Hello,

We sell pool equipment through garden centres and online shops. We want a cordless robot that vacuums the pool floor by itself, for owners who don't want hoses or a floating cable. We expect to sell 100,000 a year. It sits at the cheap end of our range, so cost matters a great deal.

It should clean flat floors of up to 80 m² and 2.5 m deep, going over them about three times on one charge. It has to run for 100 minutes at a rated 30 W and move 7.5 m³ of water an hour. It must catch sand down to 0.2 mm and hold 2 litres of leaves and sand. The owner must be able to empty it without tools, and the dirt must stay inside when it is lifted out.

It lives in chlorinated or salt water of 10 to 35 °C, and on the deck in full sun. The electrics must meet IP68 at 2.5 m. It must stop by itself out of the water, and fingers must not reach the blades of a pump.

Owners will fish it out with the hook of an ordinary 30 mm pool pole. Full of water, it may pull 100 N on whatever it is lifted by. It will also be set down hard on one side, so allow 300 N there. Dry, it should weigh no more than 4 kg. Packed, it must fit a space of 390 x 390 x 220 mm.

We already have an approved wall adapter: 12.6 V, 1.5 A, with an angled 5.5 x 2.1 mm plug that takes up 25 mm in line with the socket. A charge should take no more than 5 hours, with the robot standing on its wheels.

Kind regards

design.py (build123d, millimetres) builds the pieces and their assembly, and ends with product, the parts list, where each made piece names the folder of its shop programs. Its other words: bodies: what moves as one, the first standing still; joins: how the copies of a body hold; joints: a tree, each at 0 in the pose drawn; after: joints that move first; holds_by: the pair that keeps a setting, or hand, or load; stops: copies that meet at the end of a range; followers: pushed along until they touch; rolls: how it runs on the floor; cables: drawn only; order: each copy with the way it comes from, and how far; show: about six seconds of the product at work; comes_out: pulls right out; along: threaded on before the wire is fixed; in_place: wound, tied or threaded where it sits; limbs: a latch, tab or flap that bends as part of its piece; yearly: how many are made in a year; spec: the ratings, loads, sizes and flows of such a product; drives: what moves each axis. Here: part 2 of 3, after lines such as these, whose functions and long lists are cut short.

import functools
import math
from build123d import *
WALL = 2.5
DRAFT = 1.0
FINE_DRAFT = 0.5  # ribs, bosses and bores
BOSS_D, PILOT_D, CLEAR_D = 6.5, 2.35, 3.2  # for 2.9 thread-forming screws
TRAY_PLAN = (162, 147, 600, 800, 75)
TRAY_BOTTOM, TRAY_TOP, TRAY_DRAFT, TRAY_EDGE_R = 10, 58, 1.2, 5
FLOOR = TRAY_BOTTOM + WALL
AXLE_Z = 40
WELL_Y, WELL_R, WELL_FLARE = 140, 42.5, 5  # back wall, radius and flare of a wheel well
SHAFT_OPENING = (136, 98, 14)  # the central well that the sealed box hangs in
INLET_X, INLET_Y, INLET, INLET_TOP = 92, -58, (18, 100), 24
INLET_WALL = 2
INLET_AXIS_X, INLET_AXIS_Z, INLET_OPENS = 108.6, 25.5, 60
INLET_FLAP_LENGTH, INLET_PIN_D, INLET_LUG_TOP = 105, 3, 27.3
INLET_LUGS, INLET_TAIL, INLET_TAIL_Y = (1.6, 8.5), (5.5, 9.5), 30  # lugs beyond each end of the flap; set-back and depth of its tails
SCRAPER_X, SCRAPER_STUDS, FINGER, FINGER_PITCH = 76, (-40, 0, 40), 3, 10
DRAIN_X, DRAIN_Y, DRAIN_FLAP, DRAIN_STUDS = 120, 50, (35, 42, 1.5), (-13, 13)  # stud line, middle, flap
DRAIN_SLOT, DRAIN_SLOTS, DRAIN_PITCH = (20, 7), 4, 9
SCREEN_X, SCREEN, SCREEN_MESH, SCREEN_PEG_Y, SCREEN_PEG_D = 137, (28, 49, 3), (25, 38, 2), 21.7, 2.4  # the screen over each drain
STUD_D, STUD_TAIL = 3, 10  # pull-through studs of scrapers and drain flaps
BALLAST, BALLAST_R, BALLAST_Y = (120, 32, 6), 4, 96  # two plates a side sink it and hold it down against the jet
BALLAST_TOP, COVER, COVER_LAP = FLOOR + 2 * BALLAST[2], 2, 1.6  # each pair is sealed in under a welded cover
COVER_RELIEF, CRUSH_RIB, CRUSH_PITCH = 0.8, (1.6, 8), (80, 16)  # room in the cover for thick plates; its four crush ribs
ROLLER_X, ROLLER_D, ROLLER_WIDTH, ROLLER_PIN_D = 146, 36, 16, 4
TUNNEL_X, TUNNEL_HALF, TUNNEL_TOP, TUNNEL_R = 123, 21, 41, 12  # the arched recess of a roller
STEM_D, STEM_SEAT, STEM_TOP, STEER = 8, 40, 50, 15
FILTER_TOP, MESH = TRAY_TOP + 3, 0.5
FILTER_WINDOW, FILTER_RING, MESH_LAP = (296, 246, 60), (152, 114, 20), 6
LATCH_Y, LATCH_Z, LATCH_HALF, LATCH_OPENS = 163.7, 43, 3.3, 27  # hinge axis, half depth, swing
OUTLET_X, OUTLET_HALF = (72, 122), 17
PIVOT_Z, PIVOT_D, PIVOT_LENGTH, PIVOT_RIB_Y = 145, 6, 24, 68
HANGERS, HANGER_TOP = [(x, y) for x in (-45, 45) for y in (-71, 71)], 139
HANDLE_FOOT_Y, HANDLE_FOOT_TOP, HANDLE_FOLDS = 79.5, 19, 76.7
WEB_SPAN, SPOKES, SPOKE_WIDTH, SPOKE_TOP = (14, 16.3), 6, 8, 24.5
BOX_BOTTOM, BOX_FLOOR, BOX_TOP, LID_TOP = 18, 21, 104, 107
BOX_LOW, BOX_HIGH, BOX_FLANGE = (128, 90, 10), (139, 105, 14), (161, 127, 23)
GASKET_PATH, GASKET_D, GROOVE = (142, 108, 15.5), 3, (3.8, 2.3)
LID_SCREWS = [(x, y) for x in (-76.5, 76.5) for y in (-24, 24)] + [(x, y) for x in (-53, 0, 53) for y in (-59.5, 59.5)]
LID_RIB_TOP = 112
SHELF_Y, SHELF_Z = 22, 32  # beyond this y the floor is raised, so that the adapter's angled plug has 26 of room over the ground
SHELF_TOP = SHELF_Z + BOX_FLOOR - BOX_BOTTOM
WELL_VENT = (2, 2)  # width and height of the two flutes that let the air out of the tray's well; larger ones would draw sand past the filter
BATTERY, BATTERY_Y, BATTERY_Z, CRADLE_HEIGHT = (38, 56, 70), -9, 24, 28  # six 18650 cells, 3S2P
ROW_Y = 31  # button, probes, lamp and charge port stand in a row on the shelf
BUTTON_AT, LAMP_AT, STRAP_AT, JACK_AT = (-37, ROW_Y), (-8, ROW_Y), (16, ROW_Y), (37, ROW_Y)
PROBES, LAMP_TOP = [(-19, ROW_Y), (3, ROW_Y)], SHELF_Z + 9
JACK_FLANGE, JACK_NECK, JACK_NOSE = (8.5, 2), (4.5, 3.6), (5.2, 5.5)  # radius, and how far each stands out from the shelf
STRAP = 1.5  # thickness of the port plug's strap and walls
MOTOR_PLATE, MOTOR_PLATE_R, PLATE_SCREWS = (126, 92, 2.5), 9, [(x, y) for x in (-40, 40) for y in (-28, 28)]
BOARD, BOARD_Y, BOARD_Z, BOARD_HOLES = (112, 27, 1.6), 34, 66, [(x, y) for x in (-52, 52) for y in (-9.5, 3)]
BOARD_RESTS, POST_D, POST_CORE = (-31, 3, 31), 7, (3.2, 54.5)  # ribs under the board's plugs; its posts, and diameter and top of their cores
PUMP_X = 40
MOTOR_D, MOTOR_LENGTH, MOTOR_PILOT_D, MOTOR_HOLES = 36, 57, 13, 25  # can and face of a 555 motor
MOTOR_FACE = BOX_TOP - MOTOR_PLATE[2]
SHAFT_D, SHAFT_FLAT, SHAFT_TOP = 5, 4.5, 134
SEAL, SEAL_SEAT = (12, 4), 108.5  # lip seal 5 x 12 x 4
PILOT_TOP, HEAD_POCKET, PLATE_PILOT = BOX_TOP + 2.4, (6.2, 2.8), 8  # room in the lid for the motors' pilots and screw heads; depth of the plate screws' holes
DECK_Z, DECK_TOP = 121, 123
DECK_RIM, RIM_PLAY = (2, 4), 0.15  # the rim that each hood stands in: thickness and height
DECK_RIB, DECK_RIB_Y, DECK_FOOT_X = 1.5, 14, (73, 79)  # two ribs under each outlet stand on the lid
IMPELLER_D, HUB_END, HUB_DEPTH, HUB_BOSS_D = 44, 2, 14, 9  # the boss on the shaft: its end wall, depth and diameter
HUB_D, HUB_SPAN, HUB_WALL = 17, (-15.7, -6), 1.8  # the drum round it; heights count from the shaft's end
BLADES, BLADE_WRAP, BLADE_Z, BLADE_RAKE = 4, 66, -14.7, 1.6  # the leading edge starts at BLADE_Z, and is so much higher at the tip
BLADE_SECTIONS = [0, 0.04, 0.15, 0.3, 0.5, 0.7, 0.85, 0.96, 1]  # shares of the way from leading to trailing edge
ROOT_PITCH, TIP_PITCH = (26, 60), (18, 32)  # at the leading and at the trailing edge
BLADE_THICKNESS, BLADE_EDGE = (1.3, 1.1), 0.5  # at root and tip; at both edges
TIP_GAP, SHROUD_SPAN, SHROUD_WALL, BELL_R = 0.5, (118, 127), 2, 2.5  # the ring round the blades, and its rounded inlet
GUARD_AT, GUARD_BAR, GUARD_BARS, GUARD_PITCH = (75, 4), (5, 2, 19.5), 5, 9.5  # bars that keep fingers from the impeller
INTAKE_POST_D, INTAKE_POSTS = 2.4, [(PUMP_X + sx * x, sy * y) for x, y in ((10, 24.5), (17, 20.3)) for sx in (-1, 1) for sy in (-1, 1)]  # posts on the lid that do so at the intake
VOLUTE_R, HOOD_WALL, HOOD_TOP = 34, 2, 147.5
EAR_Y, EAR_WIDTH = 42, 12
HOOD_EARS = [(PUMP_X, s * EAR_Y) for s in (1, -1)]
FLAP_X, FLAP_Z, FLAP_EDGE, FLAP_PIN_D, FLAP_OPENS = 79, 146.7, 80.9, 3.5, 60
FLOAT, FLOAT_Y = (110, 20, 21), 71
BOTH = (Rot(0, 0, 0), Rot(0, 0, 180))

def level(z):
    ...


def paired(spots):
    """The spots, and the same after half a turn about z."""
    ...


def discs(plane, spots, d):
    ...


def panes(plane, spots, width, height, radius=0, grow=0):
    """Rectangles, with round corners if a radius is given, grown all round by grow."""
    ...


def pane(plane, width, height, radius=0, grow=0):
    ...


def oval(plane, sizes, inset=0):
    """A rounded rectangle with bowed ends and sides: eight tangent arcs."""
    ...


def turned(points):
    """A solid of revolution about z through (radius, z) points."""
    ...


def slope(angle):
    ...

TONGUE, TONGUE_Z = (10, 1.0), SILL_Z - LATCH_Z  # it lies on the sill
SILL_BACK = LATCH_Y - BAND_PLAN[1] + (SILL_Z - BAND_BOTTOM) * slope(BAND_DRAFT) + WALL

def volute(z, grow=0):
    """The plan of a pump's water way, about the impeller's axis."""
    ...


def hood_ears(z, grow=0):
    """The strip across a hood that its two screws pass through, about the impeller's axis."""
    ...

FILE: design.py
@functools.cache
def make_inlet_flap():
    """About its hinge. Suction lifts it until its two raked tails meet the chimney, 8 under the lip."""
    reach, under = INLET_AXIS_X - INLET_X + INLET[0] / 2 + INLET_WALL + 0.5, INLET_TOP - INLET_AXIS_Z
    back, depth = INLET_TAIL
    with BuildPart() as flap:
        with BuildSketch(Plane.XZ):
            Polygon((-1, 0), (back, -depth), (back + 1.3, -depth), (back + 1.5, 0), align=None)
        extrude(amount=INLET_FLAP_LENGTH / 2, both=True)
        extrude(panes(level(0), paired([(0, INLET_TAIL_Y)]), 20, 2), amount=-depth - 1, taper=FINE_DRAFT, mode=Mode.INTERSECT)
        extrude(panes(level(under), [(-reach / 2, 0)], reach, INLET_FLAP_LENGTH), amount=1.8)
        extrude(discs(Plane.XZ, [(0, 0)], INLET_PIN_D), amount=INLET_FLAP_LENGTH / 2 + INLET_LUGS[1] + 3, both=True)
        extrude(panes(level(under + 1.8), [(3 - reach, 0)], 1.2, INLET_FLAP_LENGTH - 6), amount=2)
    return flap.part


def stud():
    """A rubber stud. Its thin tail passes the tray's floor freely, and the barb is pulled through by it."""
    cone = WALL + 3
    return turned([(0, 0), (STUD_D / 2, 0), (STUD_D / 2, WALL), (2.2, WALL), (2.2, WALL + 0.5), (1.2, cone), (1, cone + STUD_TAIL), (0, cone + STUD_TAIL)])


@functools.cache
def make_scraper():
    """A comb of soft fingers that stirs up the dirt beside an inlet. When it runs ahead of the inlet, the dirt passes between them."""
    gaps = INLET[1] // FINGER_PITCH
    with BuildPart() as scraper:
        with BuildSketch(Plane.XZ):
            Polygon((-3.5, 0), (-3.5, -1.5), (-1, -1.5), (-0.5, 0.5 - TRAY_BOTTOM), (0.5, 0.5 - TRAY_BOTTOM), (1, -1.5), (3.5, -1.5), (3.5, 0), align=None)
        extrude(amount=(INLET[1] + FINGER) / 2, both=True)
        spots = [(0, FINGER_PITCH * (k - (gaps - 1) / 2)) for k in range(gaps)]
        extrude(panes(level(-1.5), spots, 5, FINGER_PITCH - FINGER), amount=-TRAY_BOTTOM, mode=Mode.SUBTRACT)
        with Locations(*[(0, y) for y in SCRAPER_STUDS]):
            add(stud())
    return scraper.part


@functools.cache
def make_drain_flap():
    """Suction holds it over the drain slots; the water's weight opens it when the robot is lifted."""
    length, width, thickness = DRAIN_FLAP
    with BuildPart() as flap:
        extrude(panes(level(0), [(length / 2 - 4, 0)], length, width, 3), amount=-thickness)
        with Locations(*[(0, y) for y in DRAIN_STUDS]):
            add(stud())
    return flap.part


@functools.cache
def make_drain_mesh():
    """The filter's cloth, over a drain: the water leaves and the catch stays."""
    with BuildPart() as mesh:
        extrude(pane(Plane.XY, *SCREEN_MESH), amount=MESH)
    return mesh.part


@functools.cache
def make_drain_frame():
    """It clamps the drain's mesh to the tray's floor, and is welded there all round; its underside on z = 0."""
    with BuildPart() as frame:
        extrude(pane(Plane.XY, *SCREEN), amount=WALL, taper=3)
        extrude(pane(Plane.XY, *SCREEN_MESH, grow=0.1), amount=MESH, mode=Mode.SUBTRACT)
        extrude(pane(Plane.XY, DRAIN_SLOT[0], (DRAIN_SLOTS - 1) * DRAIN_PITCH + DRAIN_SLOT[1], 2), amount=WALL, taper=-3, mode=Mode.SUBTRACT)
        extrude(discs(Plane.XY, paired([(0, SCREEN_PEG_Y)]), SCREEN_PEG_D + 0.15), amount=WALL, taper=DRAFT, mode=Mode.SUBTRACT)
    return frame.part


@functools.cache
def make_ballast_plate():
    with BuildPart() as plate:
        extrude(pane(Plane.XY, *BALLAST[:2], BALLAST_R), amount=BALLAST[2])
    return plate.part


@functools.cache
def make_ballast_cover():
    """Its rim lies in the step of a ballast pocket and is welded all round, which keeps the steel dry. Its ribs melt down onto the plates."""
    with BuildPart() as cover:
        extrude(pane(Plane.XY, *BALLAST[:2], BALLAST_R, grow=COVER_LAP), amount=COVER_RELIEF + COVER, taper=DRAFT)
        extrude(pane(Plane.XY, *BALLAST[:2], BALLAST_R, grow=0.4), amount=COVER_RELIEF, taper=DRAFT, mode=Mode.SUBTRACT)
        with BuildSketch(level(COVER_RELIEF)):
            with GridLocations(*CRUSH_PITCH, 2, 2):
                Rectangle(*CRUSH_RIB)
        extrude(amount=-COVER_RELIEF, taper=35)
    return cover.part


@functools.cache
def make_filter_mesh():
    """Woven polyester with 180 micron openings."""
    with BuildPart() as mesh:
        with BuildSketch():
            add(pane(Plane.XY, *FILTER_WINDOW, grow=MESH_LAP))
            add(pane(Plane.XY, *FILTER_RING, grow=-MESH_LAP), mode=Mode.SUBTRACT)
        extrude(amount=MESH)
    return mesh.part


@functools.cache
def make_filter_frame():
    """Its underside on z = 0. It is moulded onto the mesh, and clamped between the tray's rim and the dome."""
    thickness = FILTER_TOP - TRAY_TOP
    with BuildPart() as frame:
        with BuildSketch():
            add(oval(Plane.XY, TRAY_PLAN))
            add(panes(Plane.XY, paired([(0, WELL_Y - WALL - 0.5 + 15)]), 2 * WELL_R + 3, 30), mode=Mode.SUBTRACT)
            add(pane(Plane.XY, *FILTER_WINDOW), mode=Mode.SUBTRACT)
            add(pane(Plane.XY, *FILTER_RING))
        extrude(amount=thickness)
        ribs = [(paired([(113, y) for y in (-42, 0, 42)]), 80, 2.2), (paired([(x, 90.5) for x in (-56, 0, 56)]), 2.2, 73)]
        for spots, width, height in ribs:
            extrude(panes(level(MESH), spots, width, height), amount=6, taper=DRAFT)
        extrude(pane(level(0), *SHAFT_OPENING, grow=-0.6), amount=-5, taper=2)
        extrude(pane(level(thickness), *BOX_LOW, grow=0.5), amount=-9, taper=DRAFT, mode=Mode.SUBTRACT)
        # notches through which the well's air reaches the box's flutes
        extrude(panes(level(thickness), paired([(SHAFT_OPENING[0] / 2 - 5, 0)]), 10, WELL_VENT[0]), amount=-9, taper=DRAFT, mode=Mode.SUBTRACT)
        add(make_filter_mesh(), mode=Mode.SUBTRACT)
    return frame.part


# ---------------------------------------------------------------- sealed box and pumps

BOARD_SCREWS = [(x, BOARD_Y + y) for x, y in BOARD_HOLES]


def under_shelf(grow=0):
    """The room that the box's raised floor leaves, grown into the box by grow."""
    with BuildPart() as room:
        top = SHELF_Z + grow * (SHELF_TOP - SHELF_Z) / WALL
        extrude(panes(level(top), [(0, SHELF_Y + 20)], 200, 40, grow=grow), amount=-top, taper=-DRAFT)
    return room.part


def well_vents(grow=0):
    """Two flutes in the box's step, grown into the box by grow."""
    with BuildPart() as flutes:
        spots = paired([(BOX_LOW[0] / 2 + 5, 0)])
        extrude(panes(level(FILTER_TOP), spots, 10, WELL_VENT[0], grow=grow), amount=WELL_VENT[1] + grow, taper=DRAFT)
    return flutes.part


@functools.cache
def make_box():
    """A stepped tub that holds battery and board. Its step presses the filter onto the tray's well; button, lamp and charge port are in its raised floor."""
    flange = BOX_TOP - 4.2
    with BuildPart() as box:
        extrude(pane(level(FILTER_TOP), *BOX_LOW), amount=BOX_BOTTOM - FILTER_TOP, taper=DRAFT)
        fillet(box.faces().sort_by(Axis.Z)[0].edges(), 4)
        add(under_shelf(), mode=Mode.SUBTRACT)
        extrude(pane(level(BOX_TOP), *BOX_HIGH), amount=FILTER_TOP - BOX_TOP, taper=DRAFT)
        add(well_vents(), mode=Mode.SUBTRACT)
        extrude(pane(level(BOX_TOP), *BOX_FLANGE), amount=flange - BOX_TOP, taper=DRAFT)
        extrude(discs(level(flange), LID_SCREWS, BOSS_D), amount=-8.5, taper=FINE_DRAFT)
        with BuildPart(mode=Mode.SUBTRACT):
            extrude(pane(level(BOX_TOP), *BOX_HIGH, grow=-WALL), amount=FILTER_TOP + WALL - BOX_TOP, taper=DRAFT)
            add(well_vents(WALL - 0.2), mode=Mode.SUBTRACT)
        with BuildPart(mode=Mode.SUBTRACT) as room:
            extrude(pane(level(FILTER_TOP + WALL), *BOX_LOW, grow=-WALL), amount=BOX_FLOOR - FILTER_TOP - WALL, taper=DRAFT)
            fillet(room.faces().sort_by(Axis.Z)[0].edges(), 1.2)
            add(under_shelf(WALL), mode=Mode.SUBTRACT)
        with BuildSketch(level(BOX_TOP)):
            add(pane(Plane.XY, *GASKET_PATH, grow=GROOVE[0] / 2))
            add(pane(Plane.XY, *GASKET_PATH, grow=-GROOVE[0] / 2), mode=Mode.SUBTRACT)
        extrude(amount=-GROOVE[1], mode=Mode.SUBTRACT)
        extrude(discs(level(BOX_TOP), LID_SCREWS, PILOT_D), amount=-10.8, taper=FINE_DRAFT, mode=Mode.SUBTRACT)
        # cradle for the battery
        extrude(panes(level(BOX_FLOOR), [(0, BATTERY_Y)], *BATTERY[:2], 3, grow=2.2), amount=CRADLE_HEIGHT, taper=FINE_DRAFT)
        extrude(panes(level(BOX_FLOOR), [(0, BATTERY_Y)], *BATTERY[:2], 3, grow=0.3), amount=CRADLE_HEIGHT, taper=-FINE_DRAFT, mode=Mode.SUBTRACT)
        back = BATTERY_Y - BATTERY[1] / 2  # near the wall the cradle is low, and two ribs take its place
        extrude(panes(level(BOX_FLOOR + 7), [(0, back + 1)], BATTERY[0] + 8, 8), amount=CRADLE_HEIGHT, taper=-FINE_DRAFT, mode=Mode.SUBTRACT)
        extrude(panes(level(BOX_FLOOR), [(s * 8, back - 3.5) for s in (-1, 1)], 1.8, 6.4), amount=CRADLE_HEIGHT, taper=FINE_DRAFT)
        extrude(panes(level(BOX_FLOOR), [(s * 10, BATTERY_Y) for s in (-1, 1)], 1.8, BATTERY[1] - 8), amount=BATTERY_Z - BOX_FLOOR, taper=FINE_DRAFT)
        # posts for the board, cored from outside, the outer two tied to the wall, and ribs on the step under its plugs
        extrude(discs(level(BOARD_Z), BOARD_SCREWS, POST_D), amount=SHELF_TOP - BOARD_Z, taper=-FINE_DRAFT)
        ties = [(x, y + POST_D / 2 + 1) for x, y in BOARD_SCREWS if y > BOARD_Y]
        extrude(panes(level(FILTER_TOP + WALL), ties, 1.8, 3.6), amount=SHELF_TOP - FILTER_TOP - WALL, taper=-FINE_DRAFT)
        extrude(discs(level(BOARD_Z), BOARD_SCREWS, PILOT_D), amount=-8.8, taper=FINE_DRAFT, mode=Mode.SUBTRACT)
        extrude(discs(level(SHELF_Z), BOARD_SCREWS, POST_CORE[0]), amount=POST_CORE[1] - SHELF_Z, taper=FINE_DRAFT, mode=Mode.SUBTRACT)
        extrude(panes(level(FILTER_TOP + WALL), [(x, BOX_HIGH[1] / 2 - 5.5) for x in BOARD_RESTS], 1.8, 6), amount=BOARD_Z - FILTER_TOP - WALL, taper=DRAFT)
        # post for the port plug's strap, with a blind hole; holes in the shelf, and seats for the sealing rings
        post = SHELF_Z - JACK_FLANGE[1] - STRAP
        extrude(discs(level(SHELF_Z), [STRAP_AT], BOSS_D), amount=post - SHELF_Z, taper=DRAFT)
        extrude(discs(level(SHELF_TOP), [STRAP_AT], BOSS_D), amount=post + 11.3 - SHELF_TOP, taper=DRAFT)
        extrude(discs(level(post), [STRAP_AT], PILOT_D), amount=8.8, taper=FINE_DRAFT, mode=Mode.SUBTRACT)
        for spots, d in (([BUTTON_AT, JACK_AT], 12.2), ([LAMP_AT], 8.2), (PROBES, 3.1)):
            extrude(discs(level(SHELF_Z), spots, d), amount=SHELF_TOP - SHELF_Z, mode=Mode.SUBTRACT)
        for spots, d in (([BUTTON_AT, JACK_AT], 14.8), (PROBES, 5.5)):
            extrude(discs(level(SHELF_Z), spots, d), amount=0.8, mode=Mode.SUBTRACT)
    return box.part


PUMPS = paired([(PUMP_X, 0)])
MOTOR_SCREWS = paired([(PUMP_X + s * MOTOR_HOLES / 2, 0) for s in (-1, 1)])


@functools.cache
def make_box_lid():
    """It carries the motors below, the pumps above, and hangs the box from the dome on four hollow posts."""
    rib = LID_RIB_TOP - LID_TOP
    with BuildPart() as lid:
        with BuildSketch(level(BOX_TOP)):
            add(pane(Plane.XY, *BOX_FLANGE))
            add(panes(Plane.XY, [(x, y * 0.95) for x, y in HANGERS], 16, 23, 7))
        extrude(amount=LID_TOP - BOX_TOP)
        extrude(pane(level(BOX_TOP), *BOX_HIGH, grow=-WALL - 0.3), amount=-2.5, taper=5)
        extrude(pane(level(BOX_TOP), *BOX_HIGH, grow=-WALL - 1.9), amount=-2.5, mode=Mode.SUBTRACT)
        for spots, width, height in ((paired([(18, 0), (61, 0)]), 1.8, 116), (paired([(0, 42)]), 146, 1.8), ([(0, 0)], 1.8, 84)):
            extrude(panes(level(LID_TOP), spots, width, height), amount=rib, taper=DRAFT)
        extrude(discs(level(LID_TOP), HANGERS, 11.4), amount=HANGER_TOP - LID_TOP, taper=0.7)
        extrude(discs(level(LID_TOP), HANGERS, 13), amount=rib, taper=DRAFT)
        extrude(discs(level(BOX_TOP), HANGERS, 7.4), amount=HANGER_TOP - WALL - BOX_TOP, taper=0.7, mode=Mode.SUBTRACT)
        extrude(discs(level(HANGER_TOP), HANGERS, CLEAR_D), amount=-WALL, mode=Mode.SUBTRACT)
        extrude(discs(level(LID_TOP), paired(HOOD_EARS), BOSS_D), amount=DECK_Z + 0.8 - LID_TOP, taper=FINE_DRAFT)
        extrude(discs(level(DECK_Z + 0.8), paired(HOOD_EARS), PILOT_D), amount=-13, taper=FINE_DRAFT, mode=Mode.SUBTRACT)
        # blind bosses for the motor plate's screws, and blisters over the heads of the motors' screws
        extrude(discs(level(LID_TOP), PLATE_SCREWS, BOSS_D), amount=BOX_TOP + PLATE_PILOT + WALL - LID_TOP, taper=FINE_DRAFT)
        extrude(discs(level(BOX_TOP), PLATE_SCREWS, PILOT_D), amount=PLATE_PILOT, taper=FINE_DRAFT, mode=Mode.SUBTRACT)
        extrude(discs(level(LID_TOP), MOTOR_SCREWS, HEAD_POCKET[0] + 4.4), amount=BOX_TOP + HEAD_POCKET[1] + WALL - LID_TOP, taper=3)
        extrude(discs(level(BOX_TOP), MOTOR_SCREWS, HEAD_POCKET[0]), amount=HEAD_POCKET[1], taper=DRAFT, mode=Mode.SUBTRACT)
        # posts round each pump's intake, up to the deck's shroud
        extrude(discs(level(LID_TOP), paired(INTAKE_POSTS), INTAKE_POST_D), amount=SHROUD_SPAN[0] - 0.3 - LID_TOP, taper=FINE_DRAFT)
        # at each pump: a socket for the motor's pilot below, and a tower for two lip seals above
        pilot, seal, top = MOTOR_PILOT_D / 2 + 0.05, SEAL[0] / 2 - 0.05, SEAL_SEAT + 2 * SEAL[1] + 0.8
        with Locations(*PUMPS):
            add(turned([(0, LID_TOP), (seal + 2.5, LID_TOP), (seal + 2.3, top), (0, top)]))
            add(turned([(0, BOX_TOP), (pilot + 0.4, BOX_TOP), (pilot, BOX_TOP + 0.4), (pilot - 0.02, PILOT_TOP), (3.2, PILOT_TOP), (3.2, SEAL_SEAT),
                        (seal, SEAL_SEAT), (seal, top - 0.7), (seal + 0.4, top), (0, top)]), mode=Mode.SUBTRACT)
        extrude(discs(level(BOX_TOP), LID_SCREWS, CLEAR_D), amount=LID_TOP - BOX_TOP, mode=Mode.SUBTRACT)
    return lid.part


@functools.cache
def make_lid_gasket():
    with BuildPart() as gasket:
        path = pane(Plane.XY, *GASKET_PATH).wire()
        with BuildSketch(Plane(path @ 0, z_dir=path % 0)):
            Circle(GASKET_D / 2)
        sweep(path=path)
    return gasket.part


@functools.cache
def make_motor_plate():
    """It carries both motors and spreads their heat over the lid, on which it lies with thermal paste, and over which the pumps draw their water."""
    with BuildPart() as plate:
        with BuildSketch():
            RectangleRounded(*MOTOR_PLATE[:2], MOTOR_PLATE_R)
            with Locations(*PUMPS):
                Circle(MOTOR_PILOT_D / 2 + 0.1, mode=Mode.SUBTRACT)
            with Locations(*MOTOR_SCREWS, *PLATE_SCREWS):
                Circle(CLEAR_D / 2, mode=Mode.SUBTRACT)
        extrude(amount=MOTOR_PLATE[2])
    return plate.part


@functools.cache
def make_control_board():
    with BuildPart() as board:
        with BuildSketch():
            RectangleRounded(*BOARD[:2], 2)
            with Locations(*BOARD_HOLES):
                Circle(CLEAR_D / 2, mode=Mode.SUBTRACT)
            for x, (poles, pitch, _, _) in PLUGS.values():
                with Locations((x, PLUG_ROW)):
                    with GridLocations(pitch, 0, poles, 1):
                        Circle(PLUG_HOLE_D[pitch] / 2, mode=Mode.SUBTRACT)
        extrude(amount=BOARD[2])
    return board.part


PAD = (16, 30, 10)


@functools.cache
def make_battery_pad():
    with BuildPart() as pad:
        extrude(pane(Plane.XY, *PAD[:2], 2), amount=PAD[2])
    return pad.part


@functools.cache
def make_lamp_window():
    """A clear cup for the status lamp, bonded into the box's shelf."""
    top = LAMP_TOP - SHELF_Z
    with BuildPart() as window:
        with BuildSketch(Plane.XZ):
            Polygon((0, -1.5), (5.5, -1.5), (5.5, 0), (4.05, 0), (3.95, top), (2.62, top), (2.55, 0.5), (0, 0.5), align=None)
        revolve(axis=Axis.Z)
    return window.part


@functools.cache
def make_port_plug():
    """A cap that snaps over the socket's nose and keeps grit from its pins; its rim on z = 0. It hangs on a strap, and has a tab to pull it by."""
    neck, nose, reach = JACK_NECK[0], JACK_NOSE[0], JACK_AT[0] - STRAP_AT[0]
    bead, room = JACK_FLANGE[1] - JACK_NECK[1], JACK_FLANGE[1] - JACK_NOSE[1] - 0.1
    with BuildPart() as plug:
        with BuildSketch():
            SlotCenterPoint((nose + 3, 0), (0, 0), 7)
            with Locations((-reach / 2, 0)):
                Rectangle(reach, 5)
            with Locations((-reach, 0)):
                Circle(BOSS_D / 2 + 2.2)
                Circle(BOSS_D / 2 + 0.1, mode=Mode.SUBTRACT)
            Circle(nose + 1, mode=Mode.SUBTRACT)
        extrude(amount=-STRAP)
        add(turned([(neck + 0.5, 0), (nose + STRAP + 0.3, 0), (nose + STRAP, room - STRAP), (0, room - STRAP), (0, room), (nose - 0.1, room), (nose - 0.1, bead), (neck, bead), (neck, -0.6)]))
    return plug.part


@functools.cache
def blade_height(r, share, side=0):
    """Height of a blade's upper (1), middle (0) or lower (-1) surface at a radius, a share of the way from its leading to its trailing edge."""
    out = (2 * r - HUB_D) / (IMPELLER_D - HUB_D)
    lead, trail, thickest = (root + (tip - root) * out for root, tip in (*zip(ROOT_PITCH, TIP_PITCH), BLADE_THICKNESS))
    pitch = lead + (trail - lead) * share
    thickness = BLADE_EDGE + (thickest - BLADE_EDGE) * 2 * math.sqrt(share * (1 - share))
    middle = BLADE_Z + BLADE_RAKE * out + (lead + pitch) / 2 * share * BLADE_WRAP / 360
    return middle + side * thickness / 2 * math.hypot(1, pitch / (2 * math.pi * r))


def blade_section(share, points):
    """A face through (radius, z) points, in the radial plane a share of the way along the first blade."""
    with BuildSketch(Plane.XZ.rotated((0, 0, -share * BLADE_WRAP))) as sketch:
        Polygon(*points, align=None)
    return sketch.sketch


def under_blades(outer, drop=0):
    """The room under the blades' middle surfaces, from inside the drum's wall to a radius. It falls from each trailing edge to the next leading edge."""
    inner, foot = (HUB_D - HUB_WALL) / 2, HUB_SPAN[0] - 1

    def section(share, height_of):
        return blade_section(share, [(inner, foot), (outer + 1, foot), *((r, blade_height(r, height_of) - drop) for r in (outer, inner))])
    with BuildPart() as one:
        loft([section(share, share) for share in BLADE_SECTIONS])
        loft([section(1, 1), section(360 / BLADES / BLADE_WRAP, 0)], ruled=True)
    with BuildPart() as room:
        with PolarLocations(0, BLADES):
            add(one.part)
    return room.part


def make_impeller():
    """About the shaft's end. Four axial blades that don't overlap, on a cored hub; a flat drives it, anticlockwise from above."""
    drum, boss, (foot, shoulder) = HUB_D / 2, HUB_BOSS_D / 2, HUB_SPAN
    lean = (shoulder - foot) * slope(DRAFT)
    with BuildPart() as blade:
        root, tip = drum - 0.5, IMPELLER_D / 2 + 0.5
        corners = ((root, -1), (tip, -1), (tip, 1), (root, 1))
        loft([blade_section(share, [(r, blade_height(r, share, side)) for r, side in corners]) for share in BLADE_SECTIONS])
        Cylinder(IMPELLER_D / 2, 4 * HUB_DEPTH, mode=Mode.INTERSECT)
    with BuildPart() as impeller:
        # the drum is drafted upward above the blades, and downward below them
        add(turned([(0, foot), (drum, foot), (drum + lean, shoulder), (0, shoulder)]))
        add(under_blades(drum + 1), mode=Mode.INTERSECT)
        add(turned([(0, foot), (drum - 0.1, foot), (drum - 0.1 - lean, shoulder), (boss + 0.5, HUB_END), (0, HUB_END)]))
        with PolarLocations(0, BLADES):
            add(blade.part)
        # the hollow between drum and boss, and the bore with its flat
        hollow = drum - HUB_WALL
        add(turned([(0, foot), (hollow, foot), (hollow - lean, shoulder - 0.5), (boss + 1, shoulder + 1.5), (boss + lean, shoulder + 1.5),
                    (boss, -HUB_DEPTH), (0, -HUB_DEPTH)]), mode=Mode.SUBTRACT)
        with BuildSketch():
            Circle(SHAFT_D / 2 + 0.01)
            with Locations((SHAFT_FLAT - SHAFT_D / 2 + 0.01, 0)):
                Rectangle(2, SHAFT_D, align=(Align.MIN, Align.CENTER), mode=Mode.SUBTRACT)
        extrude(amount=-HUB_DEPTH, taper=-FINE_DRAFT, mode=Mode.SUBTRACT)
        extrude(discs(level(0), [(0, 0)], 2.7), amount=HUB_END, mode=Mode.SUBTRACT)
    return impeller.part


@functools.cache
def make_pump_deck():
    """The floor of both pumps, with their shrouds, their finger guards and the rims that the hoods stand in; its underside on z = 0."""
    thickness, seat, bore = DECK_TOP - DECK_Z, HOOD_WALL + RIM_PLAY, IMPELLER_D / 2 + TIP_GAP
    low, high = (z - DECK_Z for z in SHROUD_SPAN)
    lean, nose = (high - thickness / 2) * slope(FINE_DRAFT), OUTLET_X[1] + 1 - PUMP_X
    with BuildPart() as rim:
        extrude(volute(thickness, seat + DECK_RIM[0]), amount=DECK_RIM[1], taper=DRAFT)
        extrude(volute(thickness, seat), amount=DECK_RIM[1], taper=-5, mode=Mode.SUBTRACT)
        extrude(hood_ears(thickness, 0.3), amount=DECK_RIM[1], taper=-5, mode=Mode.SUBTRACT)
        split(bisect_by=Plane((nose - 5, 0, thickness), z_dir=(-1, 0, -1)))
    with BuildPart() as ribs:
        extrude(panes(Plane.XY, [(nose / 2, s * DECK_RIB_Y) for s in (-1, 1)], nose, DECK_RIB), amount=LID_TOP - DECK_Z, taper=FINE_DRAFT)
        with BuildSketch(Plane.XZ):
            Polygon((bore - 4, 0), *((x - PUMP_X, LID_TOP - DECK_Z) for x in DECK_FOOT_X), (nose - 3, -1), (nose - 3, 0), align=None)
        extrude(amount=EAR_Y, both=True, mode=Mode.INTERSECT)
        extrude(pane(Plane.XY, DECK_RIB, 2 * EAR_Y - BOSS_D - 2), amount=low + 0.3, taper=FINE_DRAFT)
    with BuildPart() as floor:
        extrude(volute(0, seat + DECK_RIM[0] + 0.4), amount=thickness)
        split(bisect_by=Plane.YZ.offset(nose), keep=Keep.BOTTOM)
        extrude(hood_ears(0), amount=thickness)
        add([rim.part, ribs.part])
        extrude(discs(level(0), [(0, 0)], 2 * (bore + BELL_R + 0.7)), amount=low, taper=DRAFT)
        extrude(discs(level(thickness), [(0, 0)], 2 * (bore + SHROUD_WALL)), amount=high - thickness, taper=DRAFT)
        with BuildSketch(level(thickness)):
            with Locations((GUARD_AT[0] - PUMP_X, GUARD_AT[1])):
                with GridLocations(0, GUARD_PITCH, 1, GUARD_BARS):
                    SlotOverall(*GUARD_BAR[:2])
        extrude(amount=GUARD_BAR[2], taper=FINE_DRAFT)
    with BuildPart() as throat:
        with BuildSketch(Plane.XZ):
            with BuildLine():
                wall = Polyline((bore + BELL_R, low), (0, low), (0, high), (bore + lean, high), (bore, thickness / 2), (bore, low + BELL_R))
                RadiusArc(wall @ 0, wall @ 1, BELL_R)
            make_face()
        revolve(axis=Axis.Z)
    with BuildPart() as deck:
        extrude(pane(Plane.XY, 2 * PUMP_X, 2 * VOLUTE_R), amount=thickness)
        with Locations(*(turn * Pos(PUMP_X, 0) for turn in BOTH)):
            add(floor.part)
            add(throat.part, mode=Mode.SUBTRACT)
        extrude(discs(level(0), paired(HOOD_EARS), BOSS_D + 0.1), amount=0.8, mode=Mode.SUBTRACT)
        extrude(discs(level(0), paired(HOOD_EARS), CLEAR_D), amount=thickness, mode=Mode.SUBTRACT)
    return deck.part


@functools.cache
def make_float():
    """Closed-cell foam on two of the lid's posts, caught under the handle's pocket: it keeps the robot upright as it sinks."""
    with BuildPart() as block:
        extrude(pane(Plane.XY, *FLOAT[:2], 8), amount=FLOAT[2], taper=2)
        fillet(block.faces().sort_by(Axis.Z)[-1].edges(), 3)
        extrude(discs(Plane.XY, [(x, y - FLOAT_Y) for x, y in HANGERS if y > 0], 10.9), amount=FLOAT[2], taper=DRAFT, mode=Mode.SUBTRACT)
    return block.part


# ---------------------------------------------------------------- bought parts

@functools.cache
def make_screw(d=2.9, length=9.5, head=5.5, flange=0, pointed=True):
    """A pan-head screw with a cross recess, and a flange under the head if one is given."""
    high = 0.8 * d
    tip = [(0, -length), (0.1 * d, -length), (d / 2, 0.8 * d - length)] if pointed else [(0, -length), (0.4 * d, -length), (d / 2, 0.35 - length)]
    seat = [(flange / 2, 0), (flange / 2, 0.8), (head / 2, 0.8)] if flange else [(head / 2, 0)]
    with BuildPart() as screw:
        add(turned([*tip, (d / 2, 0), *seat, (head / 2, 0.55 * high), (0.32 * head, high), (0, high)]))
        for size in ((0.9 * d, 0.6), (0.6, 0.9 * d)):
            extrude(pane(level(high), *size), amount=-0.5 * d, mode=Mode.SUBTRACT)
    return screw.part


@functools.cache
def make_pin(d=6, length=24, knurl=(14, 24), head=0):
    """A pin from z = 0 up, with a straight knurl over a span of z, and a head below z = 0 if one is given."""
    r, lead = d / 2, 0.1 * d
    start = [(0, -1.2), (0.3 * head, -1.2), (head / 2, -0.4), (head / 2, 0), (r, 0)] if head else [(0, 0), (r - lead, 0), (r, lead)]
    with BuildPart() as pin:
        add(turned([*start, (r, length - lead), (r - lead, length), (0, length)]))
        # the knurl's crests stand 0.2 over d and bite into the plastic; only its flutes are drawn
        with BuildSketch(level(knurl[0])):
            with PolarLocations(r, 10):
                RegularPolygon(0.05 * d, 4)
        extrude(amount=knurl[1] - knurl[0], mode=Mode.SUBTRACT)
    return pin.part


@functools.cache
def make_nut(d=3, across=5.5, height=2.4):
    with BuildPart() as nut:
        with BuildSketch():
            RegularPolygon(across / 2, 6, major_radius=False)
            Circle(d / 2, mode=Mode.SUBTRACT)
        extrude(amount=height)
    return nut.part


@functools.cache
def make_o_ring(bore=8, cord=1.5):
    with BuildPart() as ring:
        Torus((bore + cord) / 2, cord / 2)
    return ring.part


@functools.cache
def make_washer():
    return turned([(1.6, 0), (3.5, 0), (3.5, 0.5), (1.6, 0.5)])


@functools.cache
def make_shaft_seal():
    r, lip = SEAL[0] / 2, SHAFT_D / 2
    return turned([(lip + 0.3, 0), (r, 0), (r, SEAL[1]), (r - 1, SEAL[1]), (r - 1, 1), (lip + 1.2, 1), (lip + 1.2, 3.4), (lip + 0.4, 3.4), (lip, 2.6), (lip + 0.3, 1.8)])


TAB_PITCH, TAB_LENGTH = 22, 6


@functools.cache
def make_motor():
    """The can, its face on z = 0."""
    with BuildPart() as motor:
        extrude(discs(level(0), [(0, 0)], MOTOR_D), amount=-MOTOR_LENGTH)
        fillet(motor.faces().sort_by(Axis.Z)[-1].edges(), 1.5)
        extrude(discs(level(-MOTOR_LENGTH - 4), [(0, 0)], MOTOR_PILOT_D), amount=MOTOR_LENGTH + 8.5)
        extrude(panes(level(-MOTOR_LENGTH), paired([(TAB_PITCH / 2, 0)]), 4, 0.6), amount=-TAB_LENGTH)
        extrude(discs(level(0), paired([(MOTOR_HOLES / 2, 0)]), 3), amount=-5, mode=Mode.SUBTRACT)
        extrude(discs(level(5), [(0, 0)], SHAFT_D + 0.06), amount=-MOTOR_LENGTH - 10, mode=Mode.SUBTRACT)
        extrude(discs(level(-6), [(0, 0)], 23.6), amount=-36, mode=Mode.SUBTRACT)
    return motor.part


@functools.cache
def make_motor_rotor():
    """Armature and stainless shaft, with a flat and a tapped end."""
    top = SHAFT_TOP - MOTOR_FACE
    with BuildPart() as rotor:
        extrude(discs(level(top), [(0, 0)], SHAFT_D), amount=-top - MOTOR_LENGTH - 4)
        chamfer(rotor.faces().sort_by(Axis.Z)[-1].edges(), 0.3)
        extrude(discs(level(-6.1), [(0, 0)], 23), amount=-35.8)
        extrude(panes(level(top), [(SHAFT_FLAT - SHAFT_D / 2 + 1, 0)], 2, SHAFT_D), amount=-15, mode=Mode.SUBTRACT)
        extrude(discs(level(top), [(0, 0)], 2.5), amount=-8, mode=Mode.SUBTRACT)
    return rotor.part


@functools.cache
def make_battery():
    with BuildPart() as pack:
        extrude(pane(Plane.XY, *BATTERY[:2], 9), amount=BATTERY[2])
        fillet(pack.edges().filter_by(Plane.XY), 1.5)
    return pack.part


@functools.cache
def make_button():
    """A sealed panel button, its flange's seat on z = 0 and its body below."""
    with BuildPart() as button:
        add(turned([(0, 3.5), (4.5, 3.2), (4.5, 2), (7.5, 2), (8.5, 1), (8.5, 0), (6, 0), (6, -10), (5, -10), (5, -13), (0, -13)]))
        extrude(panes(level(-13), paired([(2.5, 0)]), 0.6, 2.8), amount=-4)
    return button.part


@functools.cache
def make_jack():
    """A potted panel socket for a 5.5 x 2.1 plug, tight without its cap; its flange's seat on z = 0 and its body below."""
    (flange, face), (neck, lip), (nose, mouth) = JACK_FLANGE, JACK_NECK, JACK_NOSE
    with BuildPart() as jack:
        add(turned([(2.8, mouth), (nose - 0.6, mouth), (nose, mouth - 0.6), (nose, lip), (neck, lip), (neck, face), (flange, face), (flange, 0), (6, 0), (6, -10), (5, -10), (5, -13),
                    (0, -13), (0, mouth - 1.5), (1, mouth - 1.5), (1, mouth - 9.5), (2.8, mouth - 9.5)]))
        extrude(panes(level(-13), paired([(2.5, 0)]), 0.6, 2.8), amount=-4)
    return jack.part


@functools.cache
def make_lamp():
    with BuildPart() as lamp:
        add(turned([(0, 0), (2.9, 0), (2.9, 1), (2.5, 1), (2.5, 8.6), (0, 8.6)]))
        fillet(lamp.faces().sort_by(Axis.Z)[-1].edges(), 2.4)
        extrude(panes(level(0), paired([(1.25, 0)]), 0.5, 0.5), amount=-4)
    return lamp.part


@functools.cache
def make_ring_terminal():
    with BuildPart() as terminal:
        with BuildSketch():
            Circle(2.8)
            Rectangle(3, 6.5, align=(Align.CENTER, Align.MIN))
            Circle(1.6, mode=Mode.SUBTRACT)
        extrude(amount=0.5)
        extrude(panes(level(0.5), [(0, 6.25)], 3, 0.5), amount=6)
    return terminal.part


@functools.cache
def make_plug(poles=2, pitch=3.96, depth=8.5, height=16):
    """A keyed header with its latching plug in it, standing on the board."""
    with BuildPart() as plug:
        extrude(pane(Plane.XY, (poles - 1) * pitch + 3.9, 0.8 * depth), amount=height)
        extrude(panes(Plane.XY, [(0, 0.4 * depth)], pitch, 0.4 * depth), amount=0.7 * height)
    return plug.part


# ---------------------------------------------------------------- where things stand

WHEEL_PLACES = [turn * Location((0, -WELL_Y, AXLE_Z), (90, 0, 0)) for turn in BOTH]
ROLLER_PLACES = [turn * Pos(ROLLER_X, 0, ROLLER_D / 2) for turn in BOTH]
BOARD_PLACE = Pos(0, BOARD_Y, BOARD_Z)  # its plugs face the open top of the box
SCREEN_PLACES = [turn * Pos(SCREEN_X, s * DRAIN_Y, FLOOR) for turn in BOTH for s in (-1, 1)]
UPWARD = Rot(180, 0, 0)  # a screw driven from below

# Plugs on the board: x, poles, pitch, depth, height. They stand in one row.
PLUG_ROW, PLUG_HOLE_D = 7.5, {3.96: 1.7, 2.5: 1.0, 2.0: 0.75}
VH2, VH3, XH2, PH6 = (2, 3.96, 8.5, 16), (3, 3.96, 8.5, 16), (2, 2.5, 5.8, 10), (6, 2.0, 4.5, 8)
PLUGS = {"battery": (-4, VH3), "front motor": (37, VH2), "rear motor": (-37, VH2), "charge": (25, XH2), "signals": (-23, PH6)}

PLUG_Y, EDGE_Y = BOARD_Y + PLUG_ROW, BOARD_Y - BOARD[1] / 2 - 1.5  # the plugs' row, and where wires pass the board's edge


def plug_place(name):
    return BOARD_PLACE * Pos(PLUGS[name][0], PLUG_ROW, BOARD[2])


def pole_x(name, pole):
    x, (poles, pitch, _, _) = PLUGS[name]
    return x + (pole - (poles - 1) / 2) * pitch


def lead(name, pole, d, colour, *onward):
    """A wire from one pole of a plug, through (point, direction) pairs."""
    start = (pole_x(name, pole), PLUG_Y, BOARD_Z + BOARD[2] + PLUGS[name][1][3])
    return {"d": d, "finish": f"{colour} rubber", "through": [["shell", list(point), list(way)] for point, way in ((start, UP), *onward)]}


def shelf_lead(name, pole, d, colour, end):
    """A wire that arches over the board, and passes its edge between battery and motor to a terminal on the shelf."""
    x = pole_x(name, pole)
    middle = ((x + end[0]) / 2, (EDGE_Y + end[1]) / 2, BOARD_Z - 9)
    return lead(name, pole, d, colour, ((x, (PLUG_Y + EDGE_Y) / 2, BOARD_Z + 22), INWARD), ((x, EDGE_Y, BOARD_Z + 10), DOWN), ((x, EDGE_Y, BOARD_Z), DOWN),
                (middle, (end[0] - x, end[1] - EDGE_Y, -3)), (end, DOWN))


def battery_lead(pole, d, colour):
    x, face = pole_x("battery", pole), BATTERY_Y + BATTERY[1] / 2
    return lead("battery", pole, d, colour, ((x, PLUG_Y - 8, BOARD_Z + 28), INWARD), ((x, face + 7, BOARD_Z + 20), DOWN), ((x, face, BOARD_Z + 13), INWARD))


def motor_lead(end, s, pole, colour, side):
    """200 long, so that the lid can lie beside the box while it is plugged in. It goes down beside the motor, and its spare length lies under it."""
    x, y, tab = s * (PUMP_X + 16) + 1.2 * side, 15 - s * side, s * PUMP_X + side * TAB_PITCH / 2
    start, floor = pole_x(f"{end} motor", pole), BOX_FLOOR + 3
    return lead(f"{end} motor", pole, 1.8, colour, (((start + x) / 2, (PLUG_Y + y) / 2, BOARD_Z + 29), (x - start, y - PLUG_Y, 0)), ((x, y, BOARD_Z + 14), DOWN),
                ((x, y, floor + 10), DOWN), ((x, y - 10, floor), INWARD), (((x + tab) / 2, -24, floor), INWARD), ((tab, -33, (floor + TAB_Z) / 2), UP),
                ((tab, -24, TAB_Z), OUTWARD), ((tab, -0.3, TAB_Z), OUTWARD))


def copies(piece, count, first=1):
    return [f"{piece}-{k}" for k in range(first, first + count)]


def hinge(name, on, at, axis, **more):
    return {"name": name, "type": "hinge", "on": on, "moves": name, "at": list(at), "axis": list(axis), **more}


def put(names, way=None, travel=0):
    return {"put": [names] if isinstance(names, str) else names, **({"from": list(way), "travel": travel} if way else {})}


UP, DOWN, INWARD, OUTWARD = (0, 0, 1), (0, 0, -1), (0, -1, 0), (0, 1, 0)
ENDS = ((1, "front", 1), (2, "rear", -1))  # copy, name, sign of x
SIDES = ((1, "right", -1), (2, "left", 1))  # copy, name, sign of y
GREY, BLACK, BLUE = "#b2b3b6 plastic", "#222326 plastic", "#1aa5ee plastic"
TAB_Z = MOTOR_FACE - MOTOR_LENGTH - TAB_LENGTH + 2
POLES = ((0, "red", -1), (1, "black", 1))  # pole, colour, side
TERMINAL_Z = SHELF_Z + 17  # the tabs of button and socket
SIGNALS = [  # colour and terminal of each pole of the signal plug
    *(("white", (BUTTON_AT[0] + side * 2.5, ROW_Y, TERMINAL_Z)) for side in (-1, 1)),
    ("blue", (PROBES[0][0], ROW_Y + 6.25, SHELF_TOP + 6.5)),
    *((colour, (LAMP_AT[0] + side * 1.25, ROW_Y, LAMP_TOP + 5)) for _, colour, side in POLES),
    ("blue", (PROBES[1][0], ROW_Y + 6.25, SHELF_TOP + 6.5)),
]
BOARD_PLUGS = ["Battery plug-1", *copies("Motor plug", 2), "Charge plug-1", "Signal plug-1"]


def made(folder, material, finish, **more):
    return {"folder": folder, "material": material, "finish": finish, **more}


def bought(name, material, finish, grams, **more):
    return {"bought": name, "material": material, "finish": finish, "grams": grams, **more}


def standard(name):
    return {"bought": name, "material": "stainless steel 316", "finish": "stainless steel"}


def thread(male, d, pitch, z0, z1, x=0):
    return {"male": male, "d": d, "pitch": pitch, "from": [x, 0, z0], "to": [x, 0, z1]}


MOTOR = "DC motor 555, 12 V 30 W, 3600 rpm, 5 mm stainless shaft"
UNIT_ORDER = [
    put("Box-1"),
    put(["Button seal-1", "Socket seal-1", *copies("Probe seal", 2)], DOWN, 25),
    put(["Button-1", "Charge socket-1", "Lamp window-1", *copies("Water probe", 2)], DOWN, 40),
    put(["Button nut-1", "Socket nut-1", "Lamp-1", *copies("Ring terminal", 2)], UP, 95),
    put(copies("Wave washer", 2), UP, 95),
    put(copies("Probe nut", 2), UP, 95),
    put("Port plug-1", DOWN, 20),
    put("Flange screw-5", DOWN, 25),
    put(["Battery-1", "Lid gasket-1"], UP, 95),
    put("Battery pad-1", UP, 25),
    {"group": "board", "steps": [put("Control board-1"), put(BOARD_PLUGS, UP, 15)]},
    put("@board", UP, 45),
    put(copies("Short screw", 4, 5), UP, 50),
    {"group": "motors", "steps": [put("Motor plate-1"), *(put([f"Motor-{k}", f"Motor rotor-{k}"], DOWN, 50) for k in (1, 2)), put(copies("Motor screw", 4), UP, 50)]},
    {"group": "lid", "steps": [
        put("Box lid-1"), put(["Shaft seal-1", "Shaft seal-3"], UP, 40), put(["Shaft seal-2", "Shaft seal-4"], UP, 40),
        put("@motors", DOWN, 50), put(copies("Short screw", 4), DOWN, 80)]},
    put("@lid", UP, 80),
    put(copies("Long screw", 10), UP, 50),
    put("Pump deck-1", UP, 30),
    put(copies("Impeller", 2), UP, 30),
    put(copies("Impeller screw", 2), UP, 25),
    put(copies("Pump hood", 2), UP, 35),
    put(copies("Long screw", 4, 11), UP, 50),
    put([*copies("Outlet flap", 2), *copies("Float", 2)], UP, 50),
]
SHELL_ORDER = [
    put("Dome-1"),
    put("Rim band-1", UP, 130),
    put(copies("Long screw", 8, 15), DOWN, 40),
    put("Top panel-1", UP, 25),
    put("Handle-1", UP, 40),
    *(put(f"Handle pin-{k}", (0, -s, 0), 26) for k, _, s in SIDES),
    put(copies("Handle keeper", 2), DOWN, 105),
    put(copies("Short screw", 4, 9), DOWN, 105),
    {"group": "unit", "steps": UNIT_ORDER},
    put("@unit", DOWN, 120),
    put(copies("Short screw", 4, 13), DOWN, 140),
]

product = {
    "name": "Cordless pool floor cleaner",
    "yearly": 100000,
    "pieces": {
        "Tray": made("tray", "ASA", GREY),
        "Rim band": made("rim_band", "ASA", GREY),
        "Dome": made("dome", "ASA", BLACK),
        "Top panel": made("top_panel", "ASA", BLUE),
        "Handle": made("handle", "PP", BLACK),
        "Handle keeper": made("handle_keeper", "acetal (POM)", BLACK),
        "Latch": made("latch", "acetal (POM)", GREY),
        "Wheel": made("wheel", "ASA", "black plastic"),
        "Tyre": made("tyre", "TPU", GREY),
        "Hub cap": made("hub_cap", "ASA", BLUE),
        "Wheel pin": made("wheel_pin", "acetal (POM)", BLACK),
        "Roller fork": made("roller_fork", "acetal (POM)", "black plastic"),
        "Fork collar": made("fork_collar", "acetal (POM)", BLACK),
        "Roller": made("roller", "acetal (POM)", BLACK),
        "Inlet flap": made("inlet_flap", "PP-GF30", BLUE),  # heavier than water, so that it sinks shut
        "Scraper": made("scraper", "TPE", "black rubber"),
        "Drain flap": made("drain_flap", "silicone", "black rubber"),
        "Drain mesh": made("drain_mesh", "fabric", "white"),
        "Drain frame": made("drain_frame", "ASA", GREY),
        "Ballast plate": made("ballast_plate", "mild steel S235", "zinc steel"),
        "Ballast cover": made("ballast_cover", "ASA", GREY),
        "Filter frame": made("filter_frame", "PP", BLUE),
        "Filter mesh": made("filter_mesh", "fabric", "white"),
        "Box": made("box", "PC-ABS", "#4a4d52 plastic"),
        "Box lid": made("box_lid", "PC-ABS", "#4a4d52 plastic"),
        "Lid gasket": made("lid_gasket", "silicone", "#d9622b rubber"),
        "Motor plate": made("motor_plate", "aluminium 5052-H32", "aluminium"),
        "Control board": made("control_board", "FR4", "green"),
        "Battery pad": made("battery_pad", "foam", "black rubber"),
        "Lamp window": made("lamp_window", "PC", "clear"),
        "Port plug": made("port_plug", "silicone", "black rubber"),
        "Impeller": made("impeller", "PP-GF30", "white plastic"),
        "Pump deck": made("pump_deck", "ASA", BLUE),
        "Pump hood": made("pump_hood", "ASA", BLUE),
        "Outlet flap": made("outlet_flap", "ASA", BLACK),
        "Float": made("float", "foam", "white"),
        "Motor": bought(MOTOR, "steel", "zinc steel", 140, threads=[thread(False, 3, 0.5, 0, -5, s * MOTOR_HOLES / 2) for s in (-1, 1)]),
        "Motor rotor": bought(MOTOR, "stainless steel 316", "stainless steel", 85, threads=[thread(False, 2.5, 0.45, SHAFT_TOP - MOTOR_FACE, SHAFT_TOP - MOTOR_FACE - 8)]),
        "Shaft seal": bought("radial shaft lip seal 5x12x4 NBR, stainless spring", "rubber NBR", "black rubber", 0.6),
        "Battery": bought("lithium-ion battery pack 3S2P 18650, 11.1 V 5200 mAh, with protection board and thermistor", "PVC", "#2a5db0 plastic", 295),
        "Button": bought("sealed push button switch M12, IP68, 24 V 1 A", "stainless steel 316", "stainless steel", 7, threads=[thread(True, 12, 0.75, 0, -10)]),
        "Button nut": bought("panel nut M12x0.75", "brass", "nickel", 1.2, threads=[thread(False, 12, 0.75, 0, 2.5)]),
        "Button seal": {"bought": "ORING 12x1", "material": "rubber EPDM"},
        "Charge socket": bought("sealed DC panel socket 5.5x2.1, M12, potted, IP68 without its cap, 24 V 5 A", "PA6", "black plastic", 4, threads=[thread(True, 12, 0.75, 0, -10)]),
        "Socket nut": bought("panel nut M12x0.75", "brass", "nickel", 1.2, threads=[thread(False, 12, 0.75, 0, 2.5)]),
        "Socket seal": {"bought": "ORING 12x1", "material": "rubber EPDM"},
        "Lamp": {"bought": "LED 5"},
        "Water probe": bought("pan head screw with collar DIN 967 M3x8, A4", "stainless steel 316", "stainless steel", 1, threads=[thread(True, 3, 0.5, 0, -8)]),
        "Probe seal": {"bought": "ORING 3x1", "material": "rubber EPDM"},
        "Wave washer": standard("DIN137 M3"),  # it keeps the terminal pressed as the plastic creeps
        "Probe nut": standard("ISO4032 M3"),
        "Ring terminal": bought("ring terminal M3, tinned", "brass", "tin", 0.2),
        "Battery plug": bought("connector JST VH 3-pole, header and latching plug, 10 A", "PA6", "white plastic", 1.6),
        "Motor plug": bought("connector JST VH 2-pole, header and latching plug, 10 A", "PA6", "white plastic", 1.1),
        "Charge plug": bought("connector JST XH 2-pole, header and plug, 3 A", "PA6", "white plastic", 0.4),
        "Signal plug": bought("connector JST PH 6-pole, header and plug, 2 A", "PA6", "white plastic", 0.5),
        "Friction ring": {"bought": "ORING 8x1.5", "material": "rubber EPDM"},
        "Handle pin": bought("knurled pin 6x24, one end knurled, A4", "stainless steel 316", "stainless steel", 5.3),
        "Roller pin": bought("knurled pin 4x24, one end knurled, A4", "stainless steel 316", "stainless steel", 2.4),
        "Latch pin": bought("knurled pin 3x30 with round head, tip knurled, A4", "stainless steel 316", "stainless steel", 1.8),
        "Short screw": standard("TAPPING 2.9x9.5"),
        "Long screw": standard("TAPPING 2.9x13"),
        "Wheel screw": standard("TAPPING 3.5x13"),
        "Flange screw": bought("flanged thread-forming screw 2.9x8, flange 12, A4", "stainless steel 316", "stainless steel", 1.3, threads=[thread(True, 2.9, -1.3, 0, -8)]),
        "Motor screw": bought("pan head screw M3x6 with locking patch, A4", "stainless steel 316", "stainless steel", 0.7, threads=[thread(True, 3, 0.5, 0, -6)]),
        "Impeller screw": bought("pan head screw M2.5x8 with locking patch, A4", "stainless steel 316", "stainless steel", 0.5, threads=[thread(True, 2.5, 0.45, 0, -8)]),
    },
    "bodies": {
        "chassis": ["Tray-1"],
        "shell": ["Dome-1", "Rim band-1", "Top panel-1", *copies("Handle keeper", 2), "Box-1", "Box lid-1", "Lid gasket-1", "Motor plate-1", "Control board-1",
                  "Battery-1", "Battery pad-1", "Lamp window-1", "Lamp-1", "Port plug-1", "Pump deck-1", *copies("Pump hood", 2), *copies("Float", 2), *copies("Motor", 2),
                  *copies("Shaft seal", 4), "Button-1", "Button nut-1", "Button seal-1", "Charge socket-1", "Socket nut-1", "Socket seal-1", *copies("Water probe", 2),
                  *copies("Probe seal", 2), *copies("Wave washer", 2), *copies("Probe nut", 2), *copies("Ring terminal", 2), *BOARD_PLUGS,
                  "Flange screw-5", *copies("Short screw", 16), *copies("Long screw", 22), *copies("Motor screw", 4)],
        "filter": ["Filter frame-1", "Filter mesh-1"],
        "handle": ["Handle-1", *copies("Handle pin", 2)],
        **{f"{side} wheel": [f"Wheel-{k}", f"Tyre-{k}", f"Hub cap-{k}"] for k, side, _ in SIDES},
        **{f"{side} latch": [f"Latch-{k}"] for k, side, _ in SIDES},
        **{f"{end} steering": [f"Roller fork-{k}", f"Roller pin-{k}", f"Fork collar-{k}", f"Wheel screw-{k + 2}", f"Friction ring-{k}"] for k, end, _ in ENDS},
        **{f"{end} roller": [f"Roller-{k}"] for k, end, _ in ENDS},
        **{f"{end} inlet": [f"Inlet flap-{k}"] for k, end, _ in ENDS},
        **{f"{end} outlet": [f"Outlet flap-{k}"] for k, end, _ in ENDS},
        **{f"{end} pump": [f"Motor rotor-{k}", f"Impeller-{k}", f"Impeller screw-{k}"] for k, end, _ in ENDS},
    },
    "joins": [
        ["Top panel-1", "Dome-1", "snap"],
        ["Filter frame-1", "Filter mesh-1", "overmould"],
        ["Lamp window-1", "Box-1", "glue"], ["Lamp-1", "Lamp window-1", "glue"],
        ["Port plug-1", "Charge socket-1", "snap"], ["Battery pad-1", "Battery-1", "glue"],
        # only the headers are soldered; each is drawn in one with the plug that latches in it
        *([name, "Control board-1", "solder"] for name in BOARD_PLUGS),
        # ultrasonic welds; their energy directors melt away and aren't drawn
        *([name, "Tray-1", "weld"] for name in (*copies("Ballast cover", 2), *copies("Drain frame", 4))),
        *([name, "Box lid-1", "press"] for name in (*copies("Shaft seal", 4), *copies("Float", 2))),
        *([name, "Tray-1", "snap"] for name in (*copies("Scraper", 2), *copies("Drain flap", 4))),
        *([name, "Tray-1", "press"] for name in copies("Latch pin", 4)),
        *([name, "Handle-1", "press"] for name in copies("Handle pin", 2)),
        *([f"{a}-{k}", f"{b}-{k}", how] for k in (1, 2) for a, b, how in (("Tyre", "Wheel", "overmould"), ("Hub cap", "Wheel", "snap"), ("Roller pin", "Roller fork", "press"))),
    ],
    "joints": [
        *(hinge(f"{side} wheel", "chassis", (0, s * (WELL_Y + WEB_SPAN[0]), AXLE_Z), (0, 1, 0)) for _, side, s in SIDES),
        *(hinge(f"{side} latch", "chassis", (0, s * LATCH_Y, LATCH_Z), (-s, 0, 0), range=[0, LATCH_OPENS], holds_by=[f"{side} tongue", "Rim band-1"]) for _, side, s in SIDES),
        *(hinge(f"{end} steering", "chassis", (s * ROLLER_X, 0, TUNNEL_TOP), UP, range=[-STEER, STEER], holds_by=[f"Friction ring-{k}", "Tray-1"]) for k, end, s in ENDS),
        *(hinge(f"{end} roller", f"{end} steering", (s * ROLLER_X, 0, ROLLER_D / 2), (0, 1, 0)) for _, end, s in ENDS),
        *(hinge(f"{end} inlet", "chassis", (s * INLET_AXIS_X, s * INLET_Y, INLET_AXIS_Z), (0, s, 0), range=[0, INLET_OPENS], holds_by="load") for _, end, s in ENDS),
        # shell and filter have no guide but the tray's rim and well: they are lifted off by hand
        {"name": "shell", "type": "slide", "on": "chassis", "moves": "shell", "at": [0, 0, FILTER_TOP], "axis": list(UP), "range": [0, 120], "comes_out": True, "holds_by": "hand",
         "after": {f"{side} latch": LATCH_OPENS for _, side, _ in SIDES}},
        {"name": "filter", "type": "slide", "on": "chassis", "moves": "filter", "at": [0, 0, TRAY_TOP], "axis": list(UP), "range": [0, 45], "comes_out": True, "holds_by": "hand",
         "after": {"shell": 120, **{f"{side} latch": LATCH_OPENS for _, side, _ in SIDES}}},
        # the handle floats upright in water, and on land falls to either stop
        hinge("handle", "shell", (0, 0, PIVOT_Z), (0, 1, 0), range=[-HANDLE_FOLDS, HANDLE_FOLDS], holds_by="hand"),
        *(hinge(f"{end} outlet", "shell", (s * FLAP_X, 0, FLAP_Z), (0, -s, 0), range=[0, FLAP_OPENS], holds_by="load") for _, end, s in ENDS),
        *(hinge(f"{end} pump", "shell", (s * PUMP_X, 0, MOTOR_FACE), UP) for _, end, s in ENDS),
    ],
    "limbs": [{"name": f"{side} tongue", "of": f"Latch-{k}", "at": [0, s * (LATCH_Y + LATCH_HALF - WALL), LATCH_Z + TONGUE_Z + 0.5], "axis": [-s, 0, 0], "range": [0, 7.5],
               "box": [[-TONGUE[0] / 2 - 1, WALL - LATCH_HALF + 0.1, TONGUE_Z - 2], [TONGUE[0] / 2 + 1, SILL_BACK + 4, TONGUE_Z + 2]]} for k, side, s in SIDES],
    "followers": [{"joint": f"{side} tongue", "between": [f"{side} tongue", "Rim band-1"], "toward": -1} for _, side, _ in SIDES],
    "stops": [
        *({"joint": "handle", "at": s * HANDLE_FOLDS, "between": ["Handle-1", "Dome-1"]} for s in (-1, 1)),
        *({"joint": f"{side} latch", "at": LATCH_OPENS, "between": [f"Latch-{k}", "Tray-1"]} for k, side, _ in SIDES),
        *({"joint": f"{end} steering", "at": s * STEER, "between": [f"Roller fork-{k}", "Tray-1"]} for k, end, _ in ENDS for s in (-1, 1)),
        *({"joint": f"{end} inlet", "at": at, "between": [f"Inlet flap-{k}", "Tray-1"]} for k, end, _ in ENDS for at in (0, INLET_OPENS)),
        *({"joint": f"{end} outlet", "at": at, "between": [f"Outlet flap-{k}", f"Pump hood-{k}"]} for k, end, _ in ENDS for at in (0, FLAP_OPENS)),
    ],
    # One pump runs at a time: 0.05 N m at 3600 rpm is 19 W at the shaft from 30 W. The impeller takes 0.044 N m at 6.4 m3/h and the two seals 0.006.
    # The jet leaves at 2.3 m/s and pushes with 3.7 N, which pitches the robot with 0.33 N m against a wall; its 6 N of weight under water hold 0.87 N m over a roller.
    # The 11 W of loss go two thirds through motor plate and lid (3.9 K/W) and one third through the air (8.4 K/W): cans 29 K and pack 15 K over the water.
    "drives": [{"joint": f"{end} pump", "by": [f"Motor-{k}", f"Motor rotor-{k}"], "rated": 0.05, "peak": 0.18, "speed": 21600, "brake": False} for k, end, _ in ENDS],
    # the jet drives it, and all four wheels run free
    "rolls": {"along": [1, 0, 0], "wheels": [*([f"{side} wheel", f"Tyre-{k}"] for k, side, _ in SIDES), *([f"{end} roller", f"Roller-{k}"] for k, end, _ in ENDS)]},
    # Rails. Battery: 11.1 V (12.6 V full), 2.7 A running and 9 A for a moment at start, through J1 and the slow 6.3 A fuse F1; its third wire is the thermistor.
    #   3.3 V, 30 mA, from U2 for the controller U1, the tilt sensor U3, lamp and buzzer; D3 feeds U2 from the battery, and D4 from the adapter if the pack is flat.
    #   Switched 11.1 V, 2 mA, through Q7 for the gate driver U4 and the battery gauge; it is off while the robot sleeps.
    # Charge: 12.6 V, 1.5 A from the wall adapter (constant current, then voltage, with its own red and green lamp), through socket, J4, Q4, Q5 and F1, and back through R1.
    #   Q4 and Q5 block both ways. U1 closes them only between 0 and 45 C and under 13 V at the socket, and opens them below 0.25 A or after 5 hours.
    # Front motor: Q1 and D1, J2, red and black 1.8 wires. Rear motor: Q2 and D2, J3, likewise. U4 drives their gates, R1 measures their current. No brakes, no encoders.
    # Button (start and stop), lamp (Q3) and water probes: J5. The motors are cut out of the water and on charge. Only the motors' leads cross the lid's joint.
    #   One probe is ground; the other reaches U1 only over C7 and R23, which keep a finger's static discharge from its pin.
    "cables": [
        *(battery_lead(pole, d, colour) for pole, d, colour in ((0, 1.8, "red"), (1, 1.2, "yellow"), (2, 1.8, "black"))),
        *(motor_lead(end, s, *pole) for _, end, s in ENDS for pole in POLES),
        *(shelf_lead("charge", pole, 1.4, colour, (JACK_AT[0] + side * 2.5, ROW_Y, TERMINAL_Z)) for pole, colour, side in POLES),
        *(shelf_lead("signals", pole, 1, colour, end) for pole, (colour, end) in enumerate(SIGNALS)),
    ],
    "order": [
        put("Tray-1"),
        put([*copies("Drain mesh", 4), "Ballast plate-1", "Ballast plate-3"], UP, 85),
        put([*copies("Drain frame", 4), "Ballast plate-2", "Ballast plate-4"], UP, 85),
        put(copies("Ballast cover", 2), UP, 85),
        put([*copies("Scraper", 2), *copies("Drain flap", 4)], DOWN, 25),
        put(copies("Inlet flap", 2), UP, 85),
        put(copies("Flange screw", 4), UP, 85),
        *(step for k, end, s in ENDS for step in (
            {"group": f"{end} castor", "steps": [put(f"Roller fork-{k}"), put(f"Roller-{k}", DOWN, 30), put(f"Roller pin-{k}", (0, s, 0), 30)]},
            put(f"@{end} castor", DOWN, 50), put(f"Friction ring-{k}", UP, 20), put(f"Fork collar-{k}", UP, 20), put(f"Wheel screw-{k + 2}", UP, 25))),
        # each tyre is injected round its wheel, and the filter's frame onto its mesh
        *(step for k, side, s in SIDES for step in (
            {"group": f"{side} wheel", "steps": [put(f"Wheel-{k}"), {"put": [f"Tyre-{k}"], "in_place": "poured"}, put(f"Wheel pin-{k}", (0, s, 0), 45)]},
            put(f"@{side} wheel", (0, s, 0), 45), put(f"Wheel screw-{k}", (0, s, 0), 40), put(f"Hub cap-{k}", (0, s, 0), 20))),
        {"group": "filter", "steps": [put("Filter mesh-1"), put("Filter frame-1", UP, 10)]},
        put("@filter", UP, 45),
        {"group": "shell", "steps": SHELL_ORDER},
        put("@shell", UP, 120),
        *(step for k, _, s in SIDES for step in (put(f"Latch-{k}", (0, s, 0), 20), put(f"Latch pin-{2 * k - 1}", (-s, 0, 0), 35), put(f"Latch pin-{2 * k}", (s, 0, 0), 35))),
    ],
    "show": [
        {"move": {"rear outlet": FLAP_OPENS, "front inlet": 45, "rear inlet": 45, "rear pump": 360}, "seconds": 0.3},
        {"move": {"roll": 300, "rear pump": 2880, "handle": -30}, "seconds": 1.4, "steady": True},
        {"move": {"rear outlet": 0, "front outlet": FLAP_OPENS, "front pump": 360, "handle": 0, "front steering": -10, "rear steering": 10}, "seconds": 0.4},
        {"move": {"roll": 0, "front pump": 2880, "handle": 30}, "seconds": 1.4, "steady": True},
        {"move": {"front outlet": 0, "front inlet": 0, "rear inlet": 0, "front steering": 0, "rear steering": 0, "handle": HANDLE_FOLDS}, "seconds": 0.6},
        {"move": {"handle": 0, "right latch": LATCH_OPENS, "left latch": LATCH_OPENS}, "seconds": 0.6},
        {"move": {"shell": 120, "filter": 30}, "seconds": 0.9},
        {"move": {"shell": 0, "filter": 0}, "seconds": 0.7},
        {"move": {"right latch": 0, "left latch": 0}, "seconds": 0.3},
    ],
